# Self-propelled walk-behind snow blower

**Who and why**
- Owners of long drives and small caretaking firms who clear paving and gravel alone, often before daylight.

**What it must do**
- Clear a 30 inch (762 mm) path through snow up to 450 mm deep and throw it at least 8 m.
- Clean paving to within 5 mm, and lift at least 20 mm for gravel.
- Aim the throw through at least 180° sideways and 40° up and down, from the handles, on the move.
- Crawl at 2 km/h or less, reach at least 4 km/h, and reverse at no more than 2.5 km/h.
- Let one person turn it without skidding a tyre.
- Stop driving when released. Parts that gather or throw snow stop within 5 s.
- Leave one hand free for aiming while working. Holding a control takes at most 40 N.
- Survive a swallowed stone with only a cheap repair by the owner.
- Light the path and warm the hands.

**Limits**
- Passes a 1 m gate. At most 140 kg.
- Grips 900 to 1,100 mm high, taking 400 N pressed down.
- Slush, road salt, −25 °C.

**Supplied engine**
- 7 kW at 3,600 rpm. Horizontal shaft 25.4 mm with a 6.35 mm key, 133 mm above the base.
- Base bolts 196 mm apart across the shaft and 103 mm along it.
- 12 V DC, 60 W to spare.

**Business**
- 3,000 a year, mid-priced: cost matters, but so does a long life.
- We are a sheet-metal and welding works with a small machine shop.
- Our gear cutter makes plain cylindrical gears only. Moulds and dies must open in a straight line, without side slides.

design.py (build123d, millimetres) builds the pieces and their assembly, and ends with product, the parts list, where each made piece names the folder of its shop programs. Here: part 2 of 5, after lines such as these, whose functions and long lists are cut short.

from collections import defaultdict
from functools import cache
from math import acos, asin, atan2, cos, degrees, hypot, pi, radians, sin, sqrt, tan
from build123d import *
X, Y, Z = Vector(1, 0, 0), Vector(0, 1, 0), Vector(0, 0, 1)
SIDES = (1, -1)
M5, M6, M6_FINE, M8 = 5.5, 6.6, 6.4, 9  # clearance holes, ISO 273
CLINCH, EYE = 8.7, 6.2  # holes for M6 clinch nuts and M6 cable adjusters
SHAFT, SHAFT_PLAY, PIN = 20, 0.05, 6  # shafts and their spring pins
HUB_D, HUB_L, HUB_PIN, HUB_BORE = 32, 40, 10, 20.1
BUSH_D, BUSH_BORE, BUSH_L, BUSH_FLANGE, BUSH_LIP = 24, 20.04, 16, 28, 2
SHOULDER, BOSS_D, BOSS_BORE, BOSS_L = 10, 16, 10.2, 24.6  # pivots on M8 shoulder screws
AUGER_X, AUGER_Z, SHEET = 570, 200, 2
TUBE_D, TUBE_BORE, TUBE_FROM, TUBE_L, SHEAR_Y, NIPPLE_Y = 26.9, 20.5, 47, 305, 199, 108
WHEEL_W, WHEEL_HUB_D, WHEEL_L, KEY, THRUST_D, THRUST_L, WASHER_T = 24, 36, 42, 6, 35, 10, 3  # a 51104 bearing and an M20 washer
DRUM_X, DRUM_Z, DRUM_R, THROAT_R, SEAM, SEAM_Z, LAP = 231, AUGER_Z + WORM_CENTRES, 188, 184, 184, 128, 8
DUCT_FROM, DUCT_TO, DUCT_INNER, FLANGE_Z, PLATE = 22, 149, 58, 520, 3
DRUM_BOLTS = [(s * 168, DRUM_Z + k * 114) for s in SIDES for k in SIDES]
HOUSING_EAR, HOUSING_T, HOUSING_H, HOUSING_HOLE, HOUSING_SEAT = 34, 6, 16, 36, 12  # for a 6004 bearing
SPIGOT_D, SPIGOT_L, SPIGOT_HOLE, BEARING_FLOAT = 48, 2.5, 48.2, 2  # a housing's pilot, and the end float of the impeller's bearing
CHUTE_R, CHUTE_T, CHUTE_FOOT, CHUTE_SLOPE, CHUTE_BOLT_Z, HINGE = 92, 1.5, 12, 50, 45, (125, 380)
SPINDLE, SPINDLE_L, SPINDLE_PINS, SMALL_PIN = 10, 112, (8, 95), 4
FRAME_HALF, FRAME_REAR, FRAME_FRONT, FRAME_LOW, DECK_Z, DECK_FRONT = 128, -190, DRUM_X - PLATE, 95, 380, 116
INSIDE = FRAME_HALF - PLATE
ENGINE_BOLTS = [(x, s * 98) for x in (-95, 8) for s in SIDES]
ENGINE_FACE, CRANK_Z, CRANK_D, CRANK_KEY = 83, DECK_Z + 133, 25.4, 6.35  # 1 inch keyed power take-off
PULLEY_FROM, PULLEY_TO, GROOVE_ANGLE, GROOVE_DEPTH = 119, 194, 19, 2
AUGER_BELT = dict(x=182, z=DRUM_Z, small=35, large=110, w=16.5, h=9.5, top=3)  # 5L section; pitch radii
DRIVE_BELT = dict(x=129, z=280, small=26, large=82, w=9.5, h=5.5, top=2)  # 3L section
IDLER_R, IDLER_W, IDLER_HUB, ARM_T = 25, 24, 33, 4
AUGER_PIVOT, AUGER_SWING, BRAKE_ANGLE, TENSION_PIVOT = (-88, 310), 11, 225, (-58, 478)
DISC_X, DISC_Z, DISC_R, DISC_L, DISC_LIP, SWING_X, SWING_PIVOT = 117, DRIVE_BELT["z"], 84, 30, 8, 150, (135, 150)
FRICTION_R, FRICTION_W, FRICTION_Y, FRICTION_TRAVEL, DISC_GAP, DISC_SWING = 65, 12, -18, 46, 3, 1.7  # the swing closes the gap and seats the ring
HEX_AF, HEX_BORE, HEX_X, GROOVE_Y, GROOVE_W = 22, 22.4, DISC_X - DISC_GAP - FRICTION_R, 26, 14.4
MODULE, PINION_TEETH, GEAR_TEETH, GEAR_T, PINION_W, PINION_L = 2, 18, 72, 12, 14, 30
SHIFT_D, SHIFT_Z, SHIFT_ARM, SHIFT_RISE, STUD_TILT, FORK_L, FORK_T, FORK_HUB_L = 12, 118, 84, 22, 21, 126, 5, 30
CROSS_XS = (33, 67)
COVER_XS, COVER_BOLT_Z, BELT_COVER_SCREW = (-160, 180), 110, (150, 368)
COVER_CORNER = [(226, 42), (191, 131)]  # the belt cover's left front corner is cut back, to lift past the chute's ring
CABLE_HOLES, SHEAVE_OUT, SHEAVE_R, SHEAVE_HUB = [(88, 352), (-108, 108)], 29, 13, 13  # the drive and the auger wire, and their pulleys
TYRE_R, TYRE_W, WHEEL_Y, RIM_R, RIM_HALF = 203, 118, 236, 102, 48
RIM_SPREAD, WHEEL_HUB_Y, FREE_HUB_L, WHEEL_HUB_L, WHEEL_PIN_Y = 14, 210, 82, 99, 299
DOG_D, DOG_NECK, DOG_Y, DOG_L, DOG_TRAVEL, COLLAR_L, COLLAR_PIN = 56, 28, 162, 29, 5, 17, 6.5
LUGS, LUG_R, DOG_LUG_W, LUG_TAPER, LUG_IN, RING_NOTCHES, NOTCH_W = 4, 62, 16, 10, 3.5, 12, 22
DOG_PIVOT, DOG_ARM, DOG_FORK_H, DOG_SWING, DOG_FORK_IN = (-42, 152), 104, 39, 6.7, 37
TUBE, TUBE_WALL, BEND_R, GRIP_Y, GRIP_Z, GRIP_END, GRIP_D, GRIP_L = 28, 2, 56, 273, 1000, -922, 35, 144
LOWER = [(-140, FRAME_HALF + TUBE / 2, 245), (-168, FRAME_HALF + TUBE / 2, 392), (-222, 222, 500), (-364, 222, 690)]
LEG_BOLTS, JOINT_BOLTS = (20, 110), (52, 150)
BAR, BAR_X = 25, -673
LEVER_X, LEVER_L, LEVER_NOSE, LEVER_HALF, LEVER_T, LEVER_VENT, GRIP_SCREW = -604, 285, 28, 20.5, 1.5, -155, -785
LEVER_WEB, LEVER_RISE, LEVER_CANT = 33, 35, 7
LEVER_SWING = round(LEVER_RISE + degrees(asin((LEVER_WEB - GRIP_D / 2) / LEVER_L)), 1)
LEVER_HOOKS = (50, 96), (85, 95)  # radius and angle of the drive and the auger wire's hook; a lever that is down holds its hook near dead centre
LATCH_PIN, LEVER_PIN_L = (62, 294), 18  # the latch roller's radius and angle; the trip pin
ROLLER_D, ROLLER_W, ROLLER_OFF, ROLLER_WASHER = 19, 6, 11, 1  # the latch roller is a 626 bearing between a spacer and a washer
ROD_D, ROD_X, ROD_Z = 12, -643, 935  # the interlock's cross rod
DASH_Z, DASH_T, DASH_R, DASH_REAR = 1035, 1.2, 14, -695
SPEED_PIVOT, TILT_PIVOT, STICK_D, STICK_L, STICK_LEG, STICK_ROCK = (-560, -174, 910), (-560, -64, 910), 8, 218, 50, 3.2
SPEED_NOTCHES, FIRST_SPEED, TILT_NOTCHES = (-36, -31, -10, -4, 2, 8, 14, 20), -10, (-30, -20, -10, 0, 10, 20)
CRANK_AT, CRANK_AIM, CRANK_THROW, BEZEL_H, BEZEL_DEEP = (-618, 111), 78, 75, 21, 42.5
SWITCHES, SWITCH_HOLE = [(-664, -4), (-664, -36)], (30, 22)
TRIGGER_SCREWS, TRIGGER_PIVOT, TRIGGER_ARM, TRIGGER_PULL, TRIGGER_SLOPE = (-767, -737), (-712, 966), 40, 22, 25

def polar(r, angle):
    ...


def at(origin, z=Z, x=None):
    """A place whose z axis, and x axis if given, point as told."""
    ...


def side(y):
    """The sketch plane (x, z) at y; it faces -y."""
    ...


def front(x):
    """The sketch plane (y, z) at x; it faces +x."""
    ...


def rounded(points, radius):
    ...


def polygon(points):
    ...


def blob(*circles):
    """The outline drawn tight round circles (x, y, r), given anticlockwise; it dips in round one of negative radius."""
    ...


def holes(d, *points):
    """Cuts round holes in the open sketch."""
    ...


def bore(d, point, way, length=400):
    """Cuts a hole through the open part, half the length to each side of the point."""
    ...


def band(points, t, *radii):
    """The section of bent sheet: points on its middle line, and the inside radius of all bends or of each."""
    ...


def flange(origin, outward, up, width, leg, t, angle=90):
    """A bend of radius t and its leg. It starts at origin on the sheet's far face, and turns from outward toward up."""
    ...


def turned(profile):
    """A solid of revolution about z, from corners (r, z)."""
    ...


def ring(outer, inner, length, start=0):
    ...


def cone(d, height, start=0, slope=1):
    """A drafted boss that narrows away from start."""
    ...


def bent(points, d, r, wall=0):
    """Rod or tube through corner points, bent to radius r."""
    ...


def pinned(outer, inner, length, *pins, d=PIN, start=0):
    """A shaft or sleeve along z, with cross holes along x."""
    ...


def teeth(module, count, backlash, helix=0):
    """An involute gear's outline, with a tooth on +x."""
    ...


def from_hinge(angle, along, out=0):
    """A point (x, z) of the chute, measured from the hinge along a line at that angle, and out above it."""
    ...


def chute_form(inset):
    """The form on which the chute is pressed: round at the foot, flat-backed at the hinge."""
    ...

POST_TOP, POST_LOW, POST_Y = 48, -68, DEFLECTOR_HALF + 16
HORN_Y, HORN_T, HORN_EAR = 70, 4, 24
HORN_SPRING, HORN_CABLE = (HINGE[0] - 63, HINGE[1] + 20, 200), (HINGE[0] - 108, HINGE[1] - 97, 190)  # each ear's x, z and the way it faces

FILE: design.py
def make_spring_horn():  # its lower ear holds the cable's adjuster
    ears = [(Vector(x, 0, z), X.rotate(Axis.Y, -a)) for x, z, a in (HORN_SPRING, HORN_CABLE)]
    roots = [p - out * 1.5 * HORN_T + out.cross(Y) * k * HORN_EAR / 2 for p, out in ears for k in (-1, 1)]
    corners = [Vector(p.X, p.Z) for p in roots]
    outline = polygon([*corners, corners[-1] + (25, -20), *[Vector(from_hinge(CHUTE_SLOPE, -18, out)) for out in (-10, 5)], corners[0] + (14, 4)])
    back = Pos(0, 0, 0.15) * section(chute_form(0), side(HORN_Y)).face()
    with BuildPart() as part:
        with BuildSketch(side(HORN_Y)):
            add(outline)
        extrude(amount=-HORN_T)
        add(Solid.extrude(back, Y * HORN_T), mode=Mode.SUBTRACT)
        for p, out in ears:
            add(flange(p - out * 1.5 * HORN_T + Y * HORN_Y, out, Y, HORN_EAR, POST_Y - HORN_Y + 8, HORN_T))
            bore(EYE, p + Y * POST_Y, out, 20)
    return part.part


# ---------------------------------------------------------------- frame and drives
CENTRES = MODULE * (PINION_TEETH + GEAR_TEETH) / 2
AXLE, HEX = Vector(0, TYRE_R), Vector(HEX_X, DISC_Z)
COUNTER = AXLE + Vector(polar(CENTRES, degrees(atan2(DISC_Z - TYRE_R, HEX_X) + acos((HEX - AXLE).length / 2 / CENTRES))))
LEG, SLANT = (Vector(LOWER[1]) - Vector(LOWER[0])).normalized(), (Vector(LOWER[3]) - Vector(LOWER[2])).normalized()
LEG_HOLES = [Vector(LOWER[0]) + LEG * d for d in LEG_BOLTS]
JOINT_HOLES = [Vector(LOWER[2]) + SLANT * d for d in JOINT_BOLTS]
SIDE_NUTS = [*[(HEX_X, DISC_Z + s * HOUSING_EAR) for s in SIDES], *[(x, COVER_BOLT_Z) for x in COVER_XS], BELT_COVER_SCREW]
ANCHOR_L, DOG_FORK_Z = 23, TYRE_R - DOG_FORK_H / 2
DOG_WIRE = (DOG_PIVOT[1] - DOG_ARM, DOG_FORK_Z + ARM_T + 0.8)


def frame_side_form():
    bend = FRAME_FRONT - 2 * PLATE
    with BuildPart() as part:
        with BuildSketch(side(INSIDE)):
            add(polygon([(FRAME_REAR, FRAME_LOW), (bend, FRAME_LOW), (bend, DECK_Z), (FRAME_REAR, DECK_Z)]))
            holes(BUSH_D, AXLE, COUNTER)
            holes(SPIGOT_HOLE, HEX)
            holes(8.2, SWING_PIVOT)
            holes(M8, *[(p.X, p.Z) for p in LEG_HOLES])
            holes(CLINCH, *SIDE_NUTS)
        extrude(amount=-PLATE)
        add(flange((bend, INSIDE, (FRAME_LOW + DECK_Z) / 2), X, Y, DECK_Z - FRAME_LOW, 58, PLATE))
        for y, z in DRUM_BOLTS[:2]:
            bore(M8, (FRAME_FRONT, y, z), X, 10)
    return part.part


def make_frame_side_left():
    with BuildPart() as part:
        add(frame_side_form())
        with BuildSketch(side(INSIDE)):  # the steering fork's arm goes in at this slot's rear end, and swings at its front end
            with Locations((DOG_PIVOT[0] - DOG_FORK_IN / 2, DOG_FORK_Z + ARM_T / 2 + 0.5)):
                RectangleRounded(DOG_FORK_IN + 26, ARM_T + 3, 1.5)
        extrude(amount=-PLATE, mode=Mode.SUBTRACT)
    return part.part


def make_frame_side_right():
    return frame_side_form().mirror(Plane.XZ)


def make_belt_guard():
    """Closes the frame's top where the belt cover is cut back."""
    (x0, y0), (x1, _) = COVER_CORNER
    with BuildPart() as part:
        with BuildSketch(Plane.XY.offset(DECK_Z)):
            add(polygon([(x0 - 6, y0 - 4), (FRAME_FRONT - 1, y0 - 4), (FRAME_FRONT - 1, INSIDE), (x1 - 3, INSIDE)]))
        extrude(amount=-PLATE)
    return part.part


def make_deck():
    x, z = FRAME_REAR + PLATE / 2, DECK_Z - PLATE / 2
    with BuildPart() as part:
        with BuildSketch(Plane.XZ):
            add(band([(DECK_FRONT, z), (x, z), (x, FRAME_LOW)], PLATE, PLATE))
        extrude(amount=INSIDE, both=True)
        for point in ENGINE_BOLTS:
            bore(11, (*point, DECK_Z), Z, 10)
        for point in [*CABLE_HOLES, DOG_WIRE]:
            bore(EYE, (x, *point), X, 10)
        bore(SHIFT_D + 0.4, (x, FRICTION_Y + GROOVE_Y, SHIFT_Z), X, 10)
    return part.part


SWING_SPRING = (70, 106)


def make_cross_plate():
    with BuildPart() as part:
        with BuildSketch(Plane.YZ):
            add(polygon([(-INSIDE, FRAME_LOW), (INSIDE, FRAME_LOW), (INSIDE, 120), (50, 120), (30, 135), (-10, 135), (-30, 120), (-INSIDE, 120)]))
            holes(SHIFT_D + 0.4, (FRICTION_Y + GROOVE_Y, SHIFT_Z))
            holes(4, SWING_SPRING)
            holes(8, CABLE_HOLES[1])
        extrude(amount=PLATE)
    return part.part


def make_bottom_cover():
    y, z = FRAME_HALF + 0.75, FRAME_LOW - 3
    with BuildPart() as part:
        with BuildSketch(front(FRAME_REAR)):
            add(band([(-y, COVER_BOLT_Z + 11), (-y, z), (y, z), (y, COVER_BOLT_Z + 11)], 1.5, 1.5))
        extrude(amount=FRAME_FRONT - FRAME_REAR - 10)
        for x in COVER_XS:
            bore(7, (x, 0, COVER_BOLT_Z), Y)
    return part.part


def make_anchor():
    with BuildPart() as part:
        with BuildSketch():
            add(blob((ANCHOR_L, 0, 9.5), (0, 0, 12)))
            split(bisect_by=Plane.YZ)
            holes(EYE, (ANCHOR_L, 0))
        extrude(amount=ARM_T / 2, both=True)
    return part.part


def make_pulley_bracket():
    """Its lip keeps the wire in the pulley's groove."""
    with BuildPart() as part:
        with BuildSketch(Plane.XY.offset(SHEAVE_HUB / 2)):
            add(polygon([(-SHEAVE_OUT, -SHEAVE_R + 1), (12, -SHEAVE_R + 1), (12, 7), (7, 12), (-SHEAVE_OUT, 16)]))
            holes(M6, (0, 0))
        extrude(amount=PLATE)
        add(flange((0, -SHEAVE_R, SHEAVE_HUB / 2 + PLATE), -Y, -Z, 24, 16, PLATE))
    return part.part


def groove(belt, r, z):
    """The corners (r, z) of a belt's groove in a pulley of pitch radius r."""
    depth = belt["h"] + GROOVE_DEPTH
    top, foot = belt["w"] / 2, belt["w"] / 2 - depth * tan(radians(GROOVE_ANGLE))
    return [(r + belt["top"], z - top), (r + belt["top"] - depth, z - foot), (r + belt["top"] - depth, z + foot), (r + belt["top"], z + top)]


DRIVE_R, AUGER_PULLEY_R = (b["small"] + b["top"] for b in (DRIVE_BELT, AUGER_BELT))
ENGINE_PULLEY = [(DRIVE_R, PULLEY_FROM), *groove(DRIVE_BELT, DRIVE_BELT["small"], DRIVE_BELT["x"]), (DRIVE_R, 160),
                 (AUGER_PULLEY_R, 170), *groove(AUGER_BELT, AUGER_BELT["small"], AUGER_BELT["x"]), (AUGER_PULLEY_R, PULLEY_TO)]
PULLEY_BORE = CRANK_D + 0.05


def make_engine_pulley():
    with BuildPart() as part:
        add(turned([(PULLEY_BORE / 2, PULLEY_FROM), *ENGINE_PULLEY, (PULLEY_BORE / 2, PULLEY_TO)]))
        Box(CRANK_D / 2 + 3, CRANK_KEY, 2 * PULLEY_TO, align=(Align.MIN, Align.CENTER, Align.CENTER), mode=Mode.SUBTRACT)
    return part.part


def pulley_dish():
    """The middle line (r, z) of one half of the impeller pulley."""
    (r0, z0), (r1, z1) = groove(AUGER_BELT, AUGER_BELT["large"], 0)[2:]
    lift, slope = SHEET / 2 / cos(radians(GROOVE_ANGLE)), tan(radians(GROOVE_ANGLE))
    return [(HUB_D / 2 + 0.1, SHEET / 2), (r0 - (z0 + lift - SHEET / 2) / slope, SHEET / 2), (r1 - 2, z1 + lift - 2 * slope)]


def dished(line, r):
    """A round pressing on a middle line, trimmed square to its axis."""
    with BuildPart() as part:
        with BuildSketch(Plane.XZ):
            add(band([*line[:-1], Vector(line[-1]) * 2 - Vector(line[-2])], SHEET, r))
            Rectangle(2 * line[-1][0], 4 * line[-1][1], mode=Mode.INTERSECT)
        revolve(axis=Axis.Z)
    return part.part


def make_pulley_half():
    return dished(pulley_dish(), 6)


def slack_side(belt, z, off):
    """The point (y, z) that lies off outside a belt's right run, level with z on the run."""
    a = asin((belt["large"] - belt["small"]) / (CRANK_Z - belt["z"]))
    along = (CRANK_Z + belt["small"] * sin(a) - z) / cos(a)
    r = belt["small"] + belt["top"] + off
    return -r * cos(a) - along * sin(a), CRANK_Z + r * sin(a) - along * cos(a)


def make_belt(belt, *dip):
    foot = belt["w"] / 2 - belt["h"] * tan(radians(GROOVE_ANGLE))
    path = blob((0, CRANK_Z - belt["z"], belt["small"] + belt["top"]), *dip, (0, 0, belt["large"] + belt["top"])).wire()
    start, way = path.position_at(0), path.tangent_at(0)
    inward = Z.cross(way) * (1 if Z.cross(way).dot(Vector(0, 60) - start) > 0 else -1)
    section = polygon([start + Z * belt["w"] / 2, start + inward * belt["h"] + Z * foot, start + inward * belt["h"] - Z * foot, start - Z * belt["w"] / 2])
    return Solid.sweep(section, path)


AUGER_IDLER, DRIVE_IDLER = slack_side(AUGER_BELT, 432, IDLER_R - 20), slack_side(DRIVE_BELT, 425, IDLER_R - 27)
TAUT = Vector(AUGER_PIVOT) + (Vector(AUGER_IDLER) - Vector(AUGER_PIVOT)).rotate(Axis.Z, 1 - AUGER_SWING)
SLACK = (TAUT.X, TAUT.Y - DRUM_Z, -IDLER_R)  # the released belt hangs slack, as long as its path round the idler when that is in
DIP = (DRIVE_IDLER[0], DRIVE_IDLER[1] - DISC_Z, -IDLER_R)
ARM_X, TENSION_X = FRAME_FRONT - BOSS_L - 0.2, ENGINE_FACE + BOSS_L + 0.2 - ARM_T
ARM_CABLE, ARM_SPRING, ARM_KNEE, IDLER_SET, TENSION_SPRING = (-20, 277), (-28, 296), (-82, 205), 6, (-28, DECK_Z + ANCHOR_L)


def make_arm_boss():
    return ring(BOSS_D, BOSS_BORE, BOSS_L)

def make_auger_arm():
    """The idler is set along a slot to suit the belt; the shoe at the other end brakes the released belt."""
    out, across = Vector(polar(1, BRAKE_ANGLE)), Vector(polar(1, BRAKE_ANGLE + 90))
    shoe = Vector(0, DRUM_Z) + out * (AUGER_BELT["large"] + AUGER_BELT["top"] - 0.2 - ARM_T)
    hook = (ARM_SPRING[0], ARM_SPRING[1] - 7.8)
    with BuildPart() as part:
        with BuildSketch(front(ARM_X)):
            add(blob(*[(AUGER_IDLER[0] + s * IDLER_SET, AUGER_IDLER[1], 12) for s in SIDES], (*AUGER_PIVOT, 16)))
            add(blob((*AUGER_PIVOT, 16), (*ARM_KNEE, 12)))
            add(blob((*AUGER_PIVOT, 16), (*ARM_CABLE, 7)))
            add(blob((*hook, 7), (ARM_SPRING[0] - 24, hook[1], 7), (*ARM_CABLE, 7)))
            add(polygon([shoe + across * 13, shoe + across * 13 - out * 14, (ARM_KNEE[0] + 8, ARM_KNEE[1] + 4), (ARM_KNEE[0] - 10, ARM_KNEE[1]), shoe - across * 13]))
            holes(BOSS_D + 0.2, AUGER_PIVOT)
            with Locations(AUGER_IDLER):
                SlotCenterToCenter(2 * IDLER_SET, 10.2, mode=Mode.SUBTRACT)
            holes(4, ARM_CABLE, hook)
        extrude(amount=ARM_T)
        add(flange((ARM_X + ARM_T, shoe.X, shoe.Y), (0, out.X, out.Y), -X, 26, 33, ARM_T))
    return part.part


def make_tension_arm():
    with BuildPart() as part:
        with BuildSketch(front(TENSION_X)):
            add(blob((*TENSION_PIVOT, 14), (*DRIVE_IDLER, 13)))
            add(blob((*DRIVE_IDLER, 13), (*TENSION_SPRING, 9)))
            holes(BOSS_D + 0.2, TENSION_PIVOT)
            holes(10.2, DRIVE_IDLER)
            holes(4, (TENSION_SPRING[0] + 2, TENSION_SPRING[1]))
        extrude(amount=ARM_T)
    return part.part


KEEPERS, KEEPER_L, KEEPER_THREAD = [(s * 42, CRANK_Z + 17) for s in SIDES], 124, 15


def make_belt_keeper():
    return ring(8, 0, KEEPER_L)


COVER_T, COVER_FOOT = 2.5, BELT_COVER_SCREW[1] - 8


@cache
def cover_form(inset):
    """The belt cover's outside, or its hollow; both run on past its open back."""
    half = FRAME_HALF + COVER_T + 0.5
    rows = [(COVER_FOOT - 20, 226, half + 0.5), (450, 224, half - 1.5), (567, 200, 58)]
    a, b = (Vector(*p, DECK_Z) for p in COVER_CORNER)
    with BuildPart() as part:
        ConvexPolyhedron([(x, s * (y - 8), z - 8) for z, fore, y in rows for x in (40, fore - 8) for s in SIDES])
        split(bisect_by=Plane(a, z_dir=(b - a).cross(Vector(-0.02, 0, 1))).offset(-8), keep=Keep.BOTTOM)
        offset(amount=8 - inset)
    return part.part


def make_belt_cover():
    x, z = BELT_COVER_SCREW
    edges = [(ENGINE_FACE + 2, 76, DECK_Z + 1), (ENGINE_FACE + 6, 70, 600)]  # of the rear walls, which close the gaps beside the engine
    walls = [ConvexPolyhedron([(a + dx, s * y, c) for a, b, c in edges for dx in (-5, COVER_T) for y in (b, 150)]) for s in SIDES]
    with BuildPart() as part:
        add(cover_form(0))
        add(cover_form(COVER_T) - walls, mode=Mode.SUBTRACT)
        with BuildSketch(Plane.XZ):
            add(polygon([(ENGINE_FACE + 2, DECK_Z + 1), (x - 22, DECK_Z + 1), (x - 16, COVER_FOOT), (x - 3.6, COVER_FOOT), (x - 3.2, z + 3), (x + 3.2, z + 3),
                         (x + 3.6, COVER_FOOT), (x + 16, COVER_FOOT), (x + 22, DECK_Z + 1), (240, DECK_Z + 1), (240, 600), (ENGINE_FACE + 6, 600)]))
        extrude(amount=150, both=True, mode=Mode.INTERSECT)
    return part.part


DISC_SEAT, DISC_RIM, DISC_WEB, DISC_HOLE = 34.98, 21, 8, 23  # two 6202 bearings
DISC_HOLLOW = [(DISC_R - 15, DISC_RIM), (DISC_R - 17, DISC_WEB), (27, DISC_WEB), (25, DISC_L)]

def make_drive_disc():
    return turned([(DISC_HOLE / 2, 0), (DISC_R, 0), *groove(DRIVE_BELT, DRIVE_BELT["large"], DRIVE_BELT["x"] - DISC_X), (DISC_R, DISC_RIM), *DISC_HOLLOW,
                   (DISC_SEAT / 2, DISC_L), (DISC_SEAT / 2, DISC_LIP), (DISC_HOLE / 2, DISC_LIP)])


STUB = [(7.5, DISC_LIP + 0.2), (7.5, DISC_L), (10.5, DISC_L), (10.5, SWING_X - DISC_X)]


def make_disc_stub():
    return turned([(4.1, STUB[0][1]), *STUB, (4.1, STUB[-1][1])])


def make_swing_plate():
    half, z = INSIDE - 0.5 - 2 * ARM_T, SWING_PIVOT[1]
    with BuildPart() as part:
        with BuildSketch(front(SWING_X)):
            add(polygon([(-half, z - 16), (half, z - 16), (half, z + 16), (-half, z + 16)]))
            add(blob((0, DISC_Z, 28), (-50, z + 4, 18), (50, z + 4, 18)))
            add(blob((0, DISC_Z, 28), (CABLE_HOLES[0][0] - 10, z + 4, 18), (*CABLE_HOLES[0], 10)))
            add(blob((SWING_SPRING[0], z, 16), (*SWING_SPRING, 8)))
            holes(8.2, (0, DISC_Z))
            holes(4, CABLE_HOLES[0], SWING_SPRING)
        extrude(amount=ARM_T)
        for s in SIDES:
            add(flange((SWING_X + ARM_T, s * half, z), Y * s, -X, 32, 30, ARM_T))
        bore(10.2, (SWING_PIVOT[0], 0, z), Y)
    return part.part


FRICTION_BOLTS = [polar(27, a) for a in (30, 150, 270)]
SHIFT_BORE, SHIFT_SEAT, SHIFT_WIDE, SHIFT_JOURNAL, SHIFT_FIT = 35, 47, 7, 35.01, 46.98  # a 6807 bearing, and its seats on the hub (k5) and in the collar
SNAP_T, SNAP_B, SNAP_GROOVE_W, HUB_GROOVE, COLLAR_GROOVE = 1.5, 2.3, 1.6, 34, 48.2  # flat-wire snap rings SW 35 and SB 47 hold its rings against their shoulders
FRICTION_HUB = [(17, -6), (17, 2), (38, 2), (38, 12), (19, 12), (19, GROOVE_Y - SHIFT_WIDE / 2), (SHIFT_JOURNAL / 2, GROOVE_Y - SHIFT_WIDE / 2), (SHIFT_JOURNAL / 2, 34)]


def make_friction_hub():
    with BuildPart() as part:
        add(turned([(0, -6), *FRICTION_HUB, (0, 34)]))
        add(ring(SHIFT_SEAT, HUB_GROOVE, SNAP_GROOVE_W, GROOVE_Y + SHIFT_WIDE / 2), mode=Mode.SUBTRACT)
        with BuildSketch():
            RegularPolygon(HEX_BORE / 2, 6, major_radius=False)
        extrude(amount=40, both=True, mode=Mode.SUBTRACT)
        for point in FRICTION_BOLTS:
            bore(6, (*point, 10), Z, 20)
    return part.part


COLLAR_RIM, COLLAR_ROOT, COLLAR_HALF, COLLAR_LIP = 48, 28, GROOVE_W / 2 + 4, 44


def make_shift_collar():
    """It stands still in the fork, and the friction wheel turns in its ball bearing."""
    half = [(COLLAR_RIM, COLLAR_HALF), (COLLAR_RIM, GROOVE_W / 2), (COLLAR_ROOT, GROOVE_W / 2)]
    seat = [(COLLAR_LIP / 2, -COLLAR_HALF), (COLLAR_LIP / 2, -SHIFT_WIDE / 2), (SHIFT_FIT / 2, -SHIFT_WIDE / 2), (SHIFT_FIT / 2, COLLAR_HALF)]
    with BuildPart() as part:
        add(turned(half + [(r, -z) for r, z in half[::-1]] + seat))
        add(ring(COLLAR_GROOVE, 0, SNAP_GROOVE_W, SHIFT_WIDE / 2), mode=Mode.SUBTRACT)
    return part.part


def make_friction_plate():
    with BuildPart() as part:
        with BuildSketch():
            Circle(FRICTION_R - 7)
            holes(34.2, (0, 0))
            holes(M6, *FRICTION_BOLTS)
        extrude(amount=2, both=True)
    return part.part


def make_friction_ring():
    half = [(FRICTION_R, 4), (FRICTION_R - 2, FRICTION_W / 2), (FRICTION_R - 14, FRICTION_W / 2), (FRICTION_R - 15, 2), (FRICTION_R - 7, 2)]
    return turned(half + [(r, -z) for r, z in half[::-1]])


HEX_END, HEX_TOP = FRAME_HALF + 13, FRAME_HALF - PINION_L
PINION_PIN, PINION_HUB = PINION_L - 8, 27


def make_hex_shaft():
    with BuildPart() as part:
        add(pinned(SHAFT, 0, 2 * HEX_END, HEX_TOP + PINION_PIN, start=-HEX_END))
        with BuildSketch(Plane.XY.offset(-FRAME_HALF)):
            RegularPolygon(HEX_AF / 2, 6, major_radius=False)
        extrude(amount=FRAME_HALF + HEX_TOP)
    return part.part


def make_pinion():
    with BuildPart() as part:
        with BuildSketch():
            add(teeth(MODULE, PINION_TEETH, 0.2))
        extrude(amount=PINION_W)
        add(ring(PINION_HUB, 0, PINION_L))
        bore(HUB_BORE, (0, 0, 0), Z)
        bore(PIN, (0, 0, PINION_PIN), X)
    return part.part


def make_gear(toothed=True):
    with BuildPart() as part:
        with BuildSketch():
            add(teeth(MODULE, GEAR_TEETH, 0.2)) if toothed else Circle(MODULE * (GEAR_TEETH + 2) / 2)
            holes(HUB_D + 0.1, (0, 0))
            holes(26, *[polar(42, a) for a in range(0, 360, 60)])
        extrude(amount=GEAR_T / 2, both=True)
    return part.part


GEAR_END = INSIDE - BUSH_LIP - 0.5  # how far out a hub may reach
COUNTER_HALF, COUNTER_PINS = INSIDE + BUSH_L - BUSH_LIP, (GEAR_END - HUB_L + HUB_PIN, PINION_L - PINION_PIN - GEAR_END)


def make_countershaft():
    return pinned(SHAFT - SHAFT_PLAY, 0, 2 * COUNTER_HALF, *COUNTER_PINS, start=-COUNTER_HALF)


COLLAR_Y = DOG_Y + DOG_L
AXLE_FROM, AXLE_TO, AXLE_TAP = -WHEEL_HUB_Y - WHEEL_HUB_L, WHEEL_HUB_Y + FREE_HUB_L + BUSH_LIP + 0.5, 22
AXLE_PINS = (HUB_PIN - GEAR_END, COLLAR_Y + COLLAR_PIN)


def make_axle():
    with BuildPart() as part:
        add(pinned(SHAFT - SHAFT_PLAY, 0, AXLE_TO - AXLE_FROM, *AXLE_PINS, start=AXLE_FROM))
        bore(6.2, (0, 0, -WHEEL_PIN_Y), X)
        bore(8, (0, 0, AXLE_TO), Z, 2 * AXLE_TAP)
        bore(6.8, (0, 0, AXLE_TO), Z, 2 * AXLE_TAP + 8)
    return part.part


FORK_PIN_X, SHIFT_CRANK = HEX_X + 9, Vector(0, *polar(1, 180 - SHIFT_RISE))
SHIFT_PATH = [(CROSS_XS[1] + 10, 0, 0), (FRAME_REAR - 23, 0, 0), X * (FRAME_REAR - 23) + SHIFT_CRANK * (SHIFT_ARM + 10)]
STUD_WAY = (-X).rotate(Axis((0, 0, 0), SHIFT_CRANK), STUD_TILT)  # square to the shift rod
STUD_AT = Vector(SHIFT_PATH[1]) + SHIFT_CRANK * SHIFT_ARM + STUD_WAY * SHIFT_D / 2


def make_shift_shaft():
    """Its crank lies close behind the frame, and never below it."""
    with BuildPart() as part:
        add(bent(SHIFT_PATH, SHIFT_D, 20))
        bore(SMALL_PIN, (FORK_PIN_X, 0, 0), Y, 20)
        bore(6, STUD_AT, STUD_WAY, 3 * SHIFT_D)
    return part.part


FORK_HUB_X = CROSS_XS[0] + PLATE + 0.5


def make_fork_hub():
    return pinned(20, SHIFT_D + 0.2, FORK_HUB_L, FORK_PIN_X - FORK_HUB_X, d=SMALL_PIN)


def make_shift_fork():
    with BuildPart() as part:
        with BuildSketch():
            add(blob((0, 0, 16), (0, 30, 9)))
            add(blob((0, 20, 9), (0, FORK_L - 4, 4)))
            with Locations((0, FORK_L)):
                Circle(7)
            holes(20.2, (0, 0))
        extrude(amount=FORK_T / 2, both=True)
    return part.part


# ---------------------------------------------------------------- wheels
RIM_LINE = [(HUB_D / 2 + 0.1, RIM_SPREAD), (24, RIM_SPREAD), (54, SHEET / 2), (72, SHEET / 2), (RIM_R - 2, 20), (RIM_R - 1, RIM_HALF - 6), (RIM_R + 11, RIM_HALF)]
VALVE, VALVE_HOLE = at((86, 0, 10.5), (-19, 0, 28)), 11.5  # TR412 valve


def make_rim_half():  # its centre is a cone, so that the two halves stand apart on the hub
    return dished(RIM_LINE, 6)


def make_valve_rim():
    with BuildPart() as part:
        add(make_rim_half())
        bore(VALVE_HOLE, VALVE.position, VALVE.z_axis.direction, 10)
    return part.part


def make_wheel_hub():
    return pinned(HUB_D, HUB_BORE, WHEEL_HUB_L, WHEEL_PIN_Y - WHEEL_HUB_Y, d=6.2)


def make_free_hub():
    return ring(HUB_D, BUSH_D, FREE_HUB_L)


BUSH_END = INSIDE + BUSH_L - BUSH_LIP
SPACER_L = WHEEL_HUB_Y - BUSH_END - WASHER_T - 0.5


def make_axle_spacer():
    return ring(TUBE_D, TUBE_BORE, SPACER_L)


AXLE_SLEEVE_Y = HUB_L - GEAR_END
AXLE_SLEEVE_L = INSIDE - BUSH_LIP - 0.2 - AXLE_SLEEVE_Y


def make_axle_sleeve():  # with the gear's pinned hub it fills the axle between the bushes' flanges, which take the side thrust both ways
    return ring(TUBE_D, TUBE_BORE, AXLE_SLEEVE_L)


# The steering clutch: the dog's lugs reach through the drive plate on the axle into the ring on the left wheel
def make_drive_collar():
    return pinned(HUB_D, HUB_BORE, COLLAR_L, COLLAR_PIN)


def notched(count, width):
    with BuildPart() as part:
        with BuildSketch():
            Circle(LUG_R + 6)
            with PolarLocations(LUG_R + 7, count, start_angle=45):
                RectangleRounded(20, width, 0.8, mode=Mode.SUBTRACT)
            holes(HUB_D + 0.2, (0, 0))
            holes(24, *[polar(38, a) for a in range(0, 360, 90)])
        extrude(amount=ARM_T)
    return part.part


def make_drive_plate():
    return notched(LUGS, DOG_LUG_W + 0.4)


def make_clutch_ring():
    return notched(RING_NOTCHES, NOTCH_W)


DOG = [(DOG_D / 2, 0), (DOG_D / 2, ARM_T), (DOG_NECK / 2, ARM_T), (DOG_NECK / 2, DOG_L)]
DOG_PLATE_Y, CLUTCH_RING_Y = COLLAR_Y - ARM_T - 3, WHEEL_HUB_Y + 1


def make_dog():
    return turned([(HUB_BORE / 2, 0), *DOG, (HUB_BORE / 2, DOG_L)])


def make_dog_plate():
    """The lugs' tips are tapered, so that the wheel's load helps them out but can't push them out."""
    bend, tip = LUG_R - 1.5 * ARM_T, CLUTCH_RING_Y + LUG_IN - DOG_PLATE_Y
    with BuildPart() as lug:
        add(flange((bend, 0, 0), X, Z, DOG_LUG_W, tip - ARM_T / 2, ARM_T))
        with BuildSketch(front(bend)):
            for s in SIDES:
                add(polygon([(s * DOG_LUG_W / 2, tip - 4), (s * DOG_LUG_W / 2, tip), (s * (DOG_LUG_W / 2 - 4 * tan(radians(LUG_TAPER))), tip)][::s]))
        extrude(amount=3 * ARM_T, mode=Mode.SUBTRACT)
    with BuildPart() as part:
        with BuildSketch():
            Circle(28)
            with PolarLocations(0, LUGS // 2, start_angle=45, angular_range=180):
                Rectangle(2 * bend, DOG_LUG_W)
            holes(DOG_NECK + 0.2, (0, 0))
        extrude(amount=ARM_T)
        with PolarLocations(0, LUGS, start_angle=45):
            add(lug.part)
    return part.part


def make_dog_fork():
    """A finger above the axle and one below it press on the dog's flange; the lower of its two pivot ears runs on as the arm."""
    reach, back, top = -DOG_PIVOT[0], DOG_Y + 2 * ARM_T - DOG_PIVOT[1], DOG_FORK_H
    half = [(9, 2 * ARM_T), (14, 2 * ARM_T), (24, -4), (reach, -4)]
    with BuildPart() as part:
        with BuildSketch(front(-10)):
            add(band([(0, ARM_T / 2), (back - ARM_T / 2, ARM_T / 2), (back - ARM_T / 2, top - ARM_T / 2), (0, top - ARM_T / 2)], ARM_T, ARM_T))
        extrude(amount=20)
        with BuildSketch(Plane.XY.offset(top - ARM_T)):
            add(rounded([(-10, -10), (10, -10), (10, 10), (-10, 10)], 6))
        with BuildSketch():
            add(polygon([(-10, 0), (-6, -DOG_ARM - 6), (6, -DOG_ARM - 6), (10, 0)]))
            holes(4, (0, -DOG_ARM))
        extrude(amount=ARM_T)
        with BuildSketch(side(back)):
            add(polygon(half + [(x, top - z) for x, z in half[::-1]]))
            holes(DOG_NECK + 5, (reach, top / 2))
        extrude(amount=ARM_T)
        bore(SHOULDER + 0.2, (0, 0, 0), Z)
    return part.part


def make_dog_bracket():
    x, y = DOG_PIVOT
    with BuildPart() as part:
        with BuildSketch():
            add(polygon([(x - 36, FRAME_HALF), (x + 20, FRAME_HALF), (x + 12, y + 11), (x - 12, y + 11)]))
            holes(8.2, DOG_PIVOT)
        extrude(amount=-ARM_T)
    return part.part


# ---------------------------------------------------------------- handles and controls
LOWER_PATH = LOWER + [(x, -y, z) for x, y, z in LOWER[::-1]]
UPPER_PATH = [*[tuple(Vector(LOWER[2]) + SLANT * d + Y * TUBE) for d in (26, 205)], (-410, GRIP_Y, 752), (-555, GRIP_Y, GRIP_Z), (GRIP_END + 3, GRIP_Y, GRIP_Z)]
SLEEVE_D, SLEEVE_L, GRIP_PILOT = 10, 2 * (LEVER_HALF - LEVER_T) - 0.6, 2.8


def lever_axis(s):
    return Vector(0, *polar(1, -s * LEVER_CANT))


def make_lower_handle():
    with BuildPart() as part:
        add(bent(LOWER_PATH, TUBE, BEND_R, TUBE_WALL))
        for p in LEG_HOLES + JOINT_HOLES:
            for s in SIDES:
                bore(8.5, (p.X, s * p.Y, p.Z), Y, 40)
    return part.part


def make_upper_handle(s):
    with BuildPart() as part:
        add(bent([(x, s * y, z) for x, y, z in UPPER_PATH], TUBE, BEND_R, TUBE_WALL))
        for p in JOINT_HOLES:
            bore(8.5, (p.X, s * (p.Y + TUBE), p.Z), Y, 40)
        bore(SLEEVE_D + 0.1, (LEVER_X, s * GRIP_Y, GRIP_Z), lever_axis(s), 40)
        bore(GRIP_PILOT, (GRIP_SCREW, s * GRIP_Y, GRIP_Z + TUBE / 2), Z, 10)
        for x in TRIGGER_SCREWS if s > 0 else ():
            bore(M5, (x, GRIP_Y, GRIP_Z), Z, 40)
    return part.part


def make_upper_handle_left():
    return make_upper_handle(1)


def make_upper_handle_right():
    return make_upper_handle(-1)


BAR_Z, BAR_HALF = GRIP_Z - TUBE / 2 - BAR / 2, GRIP_Y + 8
ARM_OFF, SHIM_T = 18, 0.8  # from a dash lever's stick to its arm, and from the arm to its bracket
BRACKET_OFF = ARM_OFF + ARM_T + SHIM_T
BRACKET_YS = (SPEED_PIVOT[1] - BRACKET_OFF - PLATE, TILT_PIVOT[1] + BRACKET_OFF, 75, 202)  # each plate's right face
CATCH_HUB_YS = (BRACKET_YS[-1] + PLATE + 0.5, BRACKET_YS[0] - 0.5)
TRIP_Y, CATCH_Y = (y + s * (FORK_HUB_L - ARM_T / 2) for y, s in zip(CATCH_HUB_YS, SIDES))
BRACKET_BOLT, HOOK_Z = 22, 4.5

def make_cross_bar():
    with BuildPart() as part:
        with BuildSketch(Plane.XZ):
            RectangleRounded(BAR, BAR, 4)
            RectangleRounded(BAR - 4, BAR - 4, 2, mode=Mode.SUBTRACT)
        extrude(amount=BAR_HALF, both=True)
        for y in BRACKET_YS:
            bore(8.5, (0, y + BRACKET_BOLT, 0), X)
        for s in SIDES:  # for the lever springs' hooks
            bore(3, (BAR / 2, s * GRIP_Y, HOOK_Z), X, 8)
        bore(3, (0, CATCH_Y, -BAR / 2), Z, 8)
    return part.part


def make_pivot_sleeve():
    return ring(SLEEVE_D, 6.2, SLEEVE_L, -SLEEVE_L / 2)


def make_stop_sleeve():
    return ring(SLEEVE_D, 6.2, STOP_L, -STOP_L / 2)


STOP_BEHIND, STOP_L = 11, 2 * (LEVER_HALF - LEVER_T) - 0.1
STOP_BOLT = Vector(-STOP_BEHIND, -(TUBE + SLEEVE_D) / 2).rotate(Axis.Z, LEVER_RISE)  # its sleeve meets the tube when the lever is up
LEVER_BOLTS = [(0, 0), (STOP_BOLT.X, STOP_BOLT.Y)]
HOOK_HOLES = [polar(*hook) for hook in LEVER_HOOKS]


def lever_form(inset):
    """The form on which a clutch lever is pressed."""
    y, z = LEVER_HALF - inset, LEVER_WEB + LEVER_T - inset
    return Solid.extrude(front(-LEVER_L - 10) * rounded([(-y, -80), (y, -80), (y, z), (-y, z)], 11 - inset).face(), X * (LEVER_L + 54))


def make_clutch_lever():
    with BuildPart() as part:
        add(lever_form(0))
        add(lever_form(LEVER_T), mode=Mode.SUBTRACT)
        with BuildSketch(Plane.XZ):
            add(rounded([(-LEVER_L, 50), (-LEVER_L, 14), (-60, 2), (-22, -33), (2, -33), (LEVER_NOSE, 0), (LEVER_NOSE, 50)], 5))
            holes(M6_FINE, *LEVER_BOLTS)
        extrude(amount=LEVER_HALF + 1, both=True, mode=Mode.INTERSECT)
        bore(5, (LEVER_VENT, 0, LEVER_WEB), Z, 10)
    return part.part


def make_cable_arm():
    """Bolted to a clutch lever's inner side: its head pulls the wire, and its tail carries the latch roller."""
    with BuildPart() as part:
        with BuildSketch(Plane.XZ):
            add(blob((0, 0, 15), (*HOOK_HOLES[1], 7)))
            add(blob((0, 0, 15), (*LEVER_BOLTS[1], 9), (*polar(*LATCH_PIN), 9)))
            holes(M6_FINE, *LEVER_BOLTS, polar(*LATCH_PIN))
            holes(4, *HOOK_HOLES)
        extrude(amount=PLATE / 2, both=True)
    return part.part


def make_lever_pin():
    return ring(SLEEVE_D, 6.2, LEVER_PIN_L)


def make_roller_spacer():
    return ring(SLEEVE_D, 6.2, ROLLER_OFF)


# The one-hand interlock. With the drive lever down, a spring turns the cross rod and the catch props the auger lever's roller;
# as the drive lever's spring lifts it, its pin pushes the trip arm back and the catch rolls off. Trip arm and catch
def from_rod(point, y, swing=0):
    """Where a pin at that point of a clutch lever crosses the plane y, as (x, z) from the cross rod."""
    p, cant = Vector(point).rotate(Axis.Z, swing - LEVER_RISE), radians(LEVER_CANT)
    return Vector(LEVER_X + p.X - ROD_X, GRIP_Z + p.Y / cos(cant) + (GRIP_Y - abs(y)) * tan(cant) - ROD_Z)


def trip_angle(swing):
    p = from_rod(LEVER_BOLTS[1], TRIP_Y, swing)
    return degrees(atan2(p.Y, p.X) + asin((TRIP_HALF + SLEEVE_D / 2 + 0.15) / p.length))


TRIP_HALF, CATCH_TAIL = 6, (BAR_X - ROD_X, -27)
CATCH_SWING, LATCHED = round(trip_angle(0) - trip_angle(LEVER_SWING), 1), from_rod(polar(*LATCH_PIN), CATCH_Y, LEVER_SWING)
ROD_FROM, ROD_TO = CATCH_HUB_YS[1] - FORK_HUB_L, CATCH_HUB_YS[0] + FORK_HUB_L
ROD_PINS = [y + s * (FORK_PIN_X - FORK_HUB_X) for y, s in zip(CATCH_HUB_YS, SIDES)]


def make_catch_rod():
    return pinned(ROD_D, 0, ROD_TO - ROD_FROM, *ROD_PINS, d=SMALL_PIN, start=ROD_FROM)


def make_trip_arm():
    with BuildPart() as part:
        with BuildSketch():
            add(blob((0, 0, 15), (30, 0, TRIP_HALF)))
            add(blob((30, 0, TRIP_HALF), (66, 0, TRIP_HALF)))
            holes(20.2, (0, 0))
        extrude(amount=ARM_T / 2, both=True)
    return part.part

def make_catch():
    """The roller lifts it by the ramp under its nose, and then bears on its square end."""
    end = LATCHED.length - ROLLER_D / 2 - 1
    nose = rounded([(0, 0), (14, 0), (22, 14), (35, 14), (end - 1.5, -3.5), (end, -3.5), (end, 14), (37, 26), (16, 26)], 0.6)
    with BuildPart() as part:
        with BuildSketch():
            add(nose, rotation=degrees(atan2(LATCHED.Y, LATCHED.X)) + CATCH_SWING)
            add(blob((0, 0, 15), (-12, CATCH_TAIL[1], 6)))
            add(blob((-12, CATCH_TAIL[1], 6), (*CATCH_TAIL, 6)))
            holes(20.2, (0, 0))
            holes(4, CATCH_TAIL)
        extrude(amount=ARM_T / 2, both=True)
    return part.part


LAMP_TOP, LAMP_LOW = Vector(-426, 0, 1012), Vector(-406, 0, 960)
LAMP_OUT = Y.cross(LAMP_TOP - LAMP_LOW).normalized()
LAMP = at(LAMP_TOP * 0.6 + LAMP_LOW * 0.4 + LAMP_OUT * DASH_R, LAMP_OUT, Y)
LAMP_SCREWS, LAMP_THREAD = (-70, 70), 9.5
LAMP_HOLES = [(0, 10), *[(x, M5) for x in LAMP_SCREWS]]


@cache
def dash_form(inset):
    """The form on which the dash is pressed: panel, wings over the handles and lamp hood."""
    top = DASH_Z - DASH_R
    panel = [(x, s * (208 + 0.07 * (top - z)), z) for x, z in [(DASH_REAR + DASH_R, top), (-495, top), (-412, 962), (-408, 840), (-692, 840)] for s in SIDES]
    wings = [(x, s * (279 - 0.12 * (x + 552) + 0.04 * (996 - z)), z) for x, z in [(-552, 996), (-515, 996), (-418, 940), (-414, 850), (-560, 850)] for s in SIDES]
    hood = [(x, s * (98 + 0.75 * (LAMP_TOP.X - x) + 0.6 * (LAMP_TOP.Z - z)), z) for x, z in [(-520, LAMP_TOP.Z), (LAMP_TOP.X, LAMP_TOP.Z), (LAMP_LOW.X, LAMP_LOW.Z), (-403, 900), (-520, 900)] for s in SIDES]
    with BuildPart() as part:
        for corners in (panel, wings, hood):
            with BuildPart():
                ConvexPolyhedron(corners)
                offset(amount=DASH_R - inset)
        fillet([e for e in part.edges() if e.is_interior], 4 + inset)
    return part.part


STICK_OFF = (BOSS_D + STICK_D) / 2


def gate(pivot, notches, s):
    """The notched slot of a dash lever; s is the side on which its notches lie."""
    rise = DASH_Z - DASH_T / 2 - pivot[2]
    xs = [pivot[0] + rise * tan(radians(a)) - s * STICK_OFF / cos(radians(a)) for a in notches]
    widths = [(STICK_D + 0.3) / cos(radians(a)) + DASH_T * abs(tan(radians(a))) for a in notches]
    ends = xs[0] - widths[0] / 2, xs[-1] + widths[-1] / 2
    with BuildSketch() as slot:
        with Locations((sum(ends) / 2, pivot[1] - s * (rise * tan(radians(STICK_ROCK)) + 1))):
            RectangleRounded(ends[1] - ends[0], STICK_D + 3, 2)
        for x, w in zip(xs, widths):
            with Locations((x, pivot[1] - s * (STICK_D / 4 - 0.1))):
                RectangleRounded(w, 1.5 * STICK_D, 3)
    return slot.sketch


BEZEL_SCREWS = [(CRANK_AT[0], CRANK_AT[1] + s * 17) for s in SIDES]


def dash_openings():
    with BuildSketch() as openings:
        add(gate(SPEED_PIVOT, SPEED_NOTCHES, 1))
        add(gate(TILT_PIVOT, TILT_NOTCHES, -1))
        with Locations(*SWITCHES):
            Rectangle(*SWITCH_HOLE)
        with Locations(CRANK_AT):
            Circle(9.5)
        with Locations(*BEZEL_SCREWS):
            Circle(2.3)
    return openings.sketch


def make_dash():
    with BuildPart() as part:
        add(dash_form(0))
        add(dash_form(DASH_T), mode=Mode.SUBTRACT)
        with BuildSketch(Plane.XZ):
            add(polygon([(-720, 1005), (-620, 1005), (-560, 975), (-430, 915), (-380, 915), (-380, 1050), (-720, 1050)]))
        extrude(amount=310, both=True, mode=Mode.INTERSECT)
        with BuildSketch(Plane.XY.offset(900)):
            add(dash_openings())
            with Locations(*[(-584, s * (GRIP_Y - 12.5)) for s in SIDES]):  # for the handles and the clutch wires
                RectangleRounded(128, 57, 18)
        extrude(amount=150, mode=Mode.SUBTRACT)
        for x, d in LAMP_HOLES:
            bore(d, (LAMP * Pos(x, 0, 0)).position, LAMP_OUT, 10)
    return part.part


SHEATH_STOP, SHEATH_OFF = (-638, 825), -12
SHEATH_LOOP = (-560, -15, 600)  # the deflector's sheath hangs in a loop under the dash, and slides through the engine's guide as the chute turns


def make_dash_bracket():
    rear, top = BAR_X + BAR / 2 + 2 * PLATE, DASH_Z - DASH_T
    with BuildPart() as part:
        with BuildSketch(Plane.XZ):
            add(polygon([(rear + 12, top), (rear + 12, 1000), (rear, 992), (rear, SHEATH_STOP[1]), (SHEATH_STOP[0] + 16, SHEATH_STOP[1]), (-538, 896), (-538, 930), (-570, top)]))
            holes(8.2, SPEED_PIVOT[::2])
            holes(ROD_D + 0.4, (ROD_X, ROD_Z))
        extrude(amount=-PLATE)
        add(flange((rear, 0, BAR_Z), -X, Y, 30, 34, PLATE))
        add(flange((SHEATH_STOP[0], PLATE, SHEATH_STOP[1]), -Z, -Y, 32, 24, PLATE))
        bore(M8, (rear, BRACKET_BOLT, BAR_Z), X, 20)
        bore(EYE, (SHEATH_STOP[0], SHEATH_OFF, SHEATH_STOP[1]), Z, 20)
    return part.part


# A dash lever's stick rocks sideways out of its notch on a screw in its arm, and the arm turns on another in the bracket
TILT_LEG, STICK_SPRING_UP, STICK_PIN, ROCK_X = 70, 45, 3, -STICK_OFF - 12.5


def make_stick():  # threaded M8 for its knob and the knob's lock nut
    return pinned(STICK_D, 0, STICK_L - BOSS_D / 2, STICK_SPRING_UP, d=STICK_PIN, start=BOSS_D / 2)


def stick_arm(leg, end, eye):
    with BuildPart() as part:
        with BuildSketch(Plane.XY.offset(ARM_OFF)):
            add(blob((0, 0, 17), (leg, 0, end)))
            add(blob((0, 0, 17), (-STICK_OFF, STICK_SPRING_UP, 7)))
            Rectangle(-ROCK_X - ARM_T, 22, align=(Align.MAX, Align.CENTER))
            holes(SHOULDER + 0.2, (0, 0))
            holes(eye, (leg, 0))
        extrude(amount=ARM_T)
        add(flange((ROCK_X + ARM_T, 0, ARM_OFF + ARM_T), -X, -Z, 22, ARM_OFF + 13, ARM_T))
        bore(8.2, (ROCK_X, 0, 0), X, 20)
    return part.part


def make_speed_arm():
    return stick_arm(STICK_LEG, 9, 6.2)


def make_tilt_arm():
    return stick_arm(TILT_LEG, 6.5, 4)


LINK_D, LINK_END_D, LINK_END_L = 10, 6, 24  # the shift rod is pushed, and bears about 1,400 N before it buckles


def shift_rod_end(length):
    tip = length / 2
    return [(LINK_END_D / 2 - 0.7, tip), (LINK_END_D / 2, tip - 0.7), (LINK_END_D / 2, tip - LINK_END_L), (LINK_D / 2, tip - LINK_END_L - 2)]


def make_shift_rod(length):  # turned down and threaded M6 at both ends
    half = [(0, length / 2), *shift_rod_end(length)]
    return turned(half + [(r, -z) for r, z in half[::-1]])


def bezel_form(inset):
    return turned([(0, 0), (27 - inset, 0), (27 - inset, 2.5), (17 - inset, BEZEL_H - inset), (0, BEZEL_H - inset)])


def bezel_hollow():
    with BuildPart() as part:
        add(bezel_form(2.5))
        with Locations(*[(0, y - CRANK_AT[1]) for _, y in BEZEL_SCREWS]):
            add(cone(8.6, -BEZEL_H, BEZEL_H), mode=Mode.SUBTRACT)
            add(cone(3.5, 15.5, slope=0.6))
    return part.part


def make_bezel():
    with BuildPart() as part:
        add(bezel_form(0))
        add(bezel_hollow(), mode=Mode.SUBTRACT)
        add(cone(17.4, -BEZEL_DEEP - BEZEL_H + 1, BEZEL_H - 1, 0.6))
        add(cone(SPINDLE + 1.4, BEZEL_DEEP + BEZEL_H, -BEZEL_DEEP, 0.55), mode=Mode.SUBTRACT)
    return part.part


CRANK_H, CRANK_PIN = 30, 10


def crank_form(inset):
    with BuildPart() as part:
        with BuildSketch():
            add(blob((0, 0, 18 - inset), (CRANK_THROW, 0, 12 - inset)))
        extrude(amount=CRANK_H - inset)
        draft(part.faces().filter_by(Plane.XY, reverse=True), Plane.XY, 3)
        fillet(part.edges().group_by(Axis.Z)[-1], 7 - inset)
    return part.part


def make_crank(drilled=True):
    with BuildPart() as part:
        add(crank_form(0))
        add(crank_form(2.5), mode=Mode.SUBTRACT)
        add(cone(19, 1 - CRANK_H, CRANK_H - 1, 2))
        with Locations((CRANK_THROW, 0)):
            add(cone(13, -13, CRANK_H - 1, 2))
            add(cone(6.4, -14, CRANK_H, 2), mode=Mode.SUBTRACT)
        add(cone(SPINDLE + 1.2, CRANK_H - 2.5, slope=1.2), mode=Mode.SUBTRACT)
        if drilled:
            bore(8, (CRANK_THROW, 0, CRANK_H), Z, 30)
            bore(SMALL_PIN, (0, 0, CRANK_PIN), Y)
    return part.part


TRIGGER_Y, TRIGGER_L, TRIGGER_PAD = GRIP_Y - 19, 102, 34
TRIGGER_WIRE, TRIGGER_EYE = X.rotate(Axis.Y, TRIGGER_SLOPE), polar(TRIGGER_ARM, 270 - TRIGGER_SLOPE - TRIGGER_PULL / 2)
TRIGGER_EAR = Vector(TRIGGER_PIVOT[0], TRIGGER_Y + PLATE, TRIGGER_PIVOT[1]) + Y.cross(TRIGGER_WIRE) * TRIGGER_ARM + TRIGGER_WIRE * 42


def make_trigger_bracket():
    (x, z), (rear, fore), top = TRIGGER_PIVOT, TRIGGER_SCREWS, GRIP_Z - TUBE / 2 - 2 * PLATE
    ear = [TRIGGER_EAR + Y.cross(TRIGGER_WIRE) * 9 * s for s in SIDES]
    with BuildPart() as part:
        with BuildSketch(side(TRIGGER_Y)):
            add(polygon([(rear - 8, top), (rear - 8, top - 8), (x - 14, z - 22), *[(p.X, p.Z) for p in ear], (x + 16, top - 3), (fore + 12, top - 3), (fore + 8, top)]))
            holes(8.2, TRIGGER_PIVOT)
        extrude(amount=-PLATE)
        add(flange(((rear + fore) / 2, TRIGGER_Y, top), Z, Y, fore - rear + 16, 26, PLATE))
        add(flange(TRIGGER_EAR, TRIGGER_WIRE, -Y, 18, 22, PLATE))
        for screw in TRIGGER_SCREWS:
            bore(M5, (screw, GRIP_Y, top + PLATE), Z, 10)
        bore(EYE, TRIGGER_EAR - Y * 14 + TRIGGER_WIRE * PLATE, TRIGGER_WIRE, 10)
    return part.part


def make_trigger():
    """As it lies when pulled, with its pad on the grip."""
    bend = GRIP_Z - GRIP_D / 2 - TRIGGER_PIVOT[1] + PLATE
    with BuildPart() as part:
        with BuildSketch(Plane.XZ):
            add(blob((0, 0, 11), (*TRIGGER_EYE, 6)))
            add(polygon([(0, 11), (TRIGGER_PAD - TRIGGER_L, bend + 13), (-TRIGGER_L, bend + 9), (-TRIGGER_L, bend), (TRIGGER_PAD - TRIGGER_L + 4, bend), (0, -11)]))
            holes(SHOULDER + 0.2, (0, 0))
            holes(3, TRIGGER_EYE)
        extrude(amount=PLATE)
        add(flange((TRIGGER_PAD / 2 - TRIGGER_L, -PLATE, bend), -Z, Y, TRIGGER_PAD, 28, PLATE))
    return part.part


# ---------------------------------------------------------------- bought parts
HEADS = {5: (8, 3.5, 4.7, 6.2), 6: (10, 4, 5.2, 7), 8: (13, 5.3, 6.8, 9.2), 10: (16, 6.4, 8.4, 11.4)}  # across flats; height of head, nut, lock nut


def hexagon(af, height, start=0):
    with BuildPart() as part:
        with BuildSketch(Plane.XY.offset(start)):
            RegularPolygon(af / 2, 6, major_radius=False)
        extrude(amount=height)
    return part.part


def make_bolt(d, length):
    return hexagon(*HEADS[d][:2]) + ring(d, 0, length, -length)


def make_shear_bolt():
    with BuildPart() as part:
        add(make_bolt(6, 35))
        for s in SIDES:  # its grooves lie on the shaft's surface
            add(ring(7, 4.4, 1.5, (s * SHAFT - TUBE_D - 1.5) / 2), mode=Mode.SUBTRACT)
    return part.part


def make_nipple():
    return turned([(0, -3), (3.04, -3), (3.04, 0), (4, 0), (4, 3), (2.4, 4.5), (2.4, 6), (3.25, 7.5), (2.4, 10), (0, 10)])


def make_nut(d):
    af, _, nut, whole = HEADS[d]
    return hexagon(af, nut) + ring(0.9 * af, 0, whole) - ring(d, 0, whole)


def make_screw(d, length, head, height):
    """head and height: in diameters."""
    return turned([(0, -length), (d / 2, -length), (d / 2, 0), (head * d / 2, 0), (head * d / 2, height * d * 0.4), (head * d / 4, height * d), (0, height * d)])


def make_button_screw(d, length):
    return make_screw(d, length, 1.75, 0.55)


def make_shoulder_screw(length):
    return turned([(0, -13), (4, -13), (4, 0), (SHOULDER / 2, 0), (SHOULDER / 2, length), (8, length), (8, length + 7), (0, length + 7)]) - hexagon(5, 4, length + 3)


def make_rivet(grip):
    return turned([(0, -grip - 2.4), (3.5, -grip - 0.6), (3.5, -grip), (2, -grip), (2, 0), (3.5, 0), (3.5, 0.6), (0, 2.4)])


def make_pin(d, length):
    return ring(d, 0, length, -length / 2)


def make_bush():
    r = BUSH_D / 2 + 0.02  # r7 in an H7 hole
    return turned([(BUSH_BORE / 2, -BUSH_LIP), (BUSH_FLANGE / 2, -BUSH_LIP), (BUSH_FLANGE / 2, 0), (r, 0), (r, BUSH_L - BUSH_LIP), (BUSH_BORE / 2, BUSH_L - BUSH_LIP)])


def make_snap_ring(inner, gap):
    with BuildPart() as part:
        add(ring(inner + 2 * SNAP_B, inner, SNAP_T))
        Box(inner, gap, 2 * SNAP_T, align=(Align.MIN, Align.CENTER, Align.CENTER), mode=Mode.SUBTRACT)
    return part.part


def make_thin_nut(d):
    return hexagon(HEADS[d][0], d / 2) - ring(d, 0, d / 2)


def make_clinch_nut():
    return turned([(3, -0.9), (CLINCH / 2, -0.9), (CLINCH / 2, 0), (5.5, 0), (5.5, 4), (3, 4)])


ADJUSTER_TIP, ADJUSTER_SEAT, ADJUSTER_MOUTH = -12, 12, 20
CLUTCH_SPRING_L, HOOK_BEND, TURNBUCKLE_L, WIRE_EYE_L = 76, 1.3, 45, 18  # a hook stands out from the spring's end by its bend


def make_adjuster():
    return turned([(1.2, ADJUSTER_TIP), (3, ADJUSTER_TIP), (3, 10), (4.5, 10), (4.5, ADJUSTER_MOUTH), (2.6, ADJUSTER_MOUTH), (2.6, ADJUSTER_SEAT), (1.2, ADJUSTER_SEAT)])


def make_turnbuckle():
    return turned([(0.8, 0), (4, 0), (4, 6), (5, 8), (5, TURNBUCKLE_L - 10), (2, TURNBUCKLE_L), (0.8, TURNBUCKLE_L)])
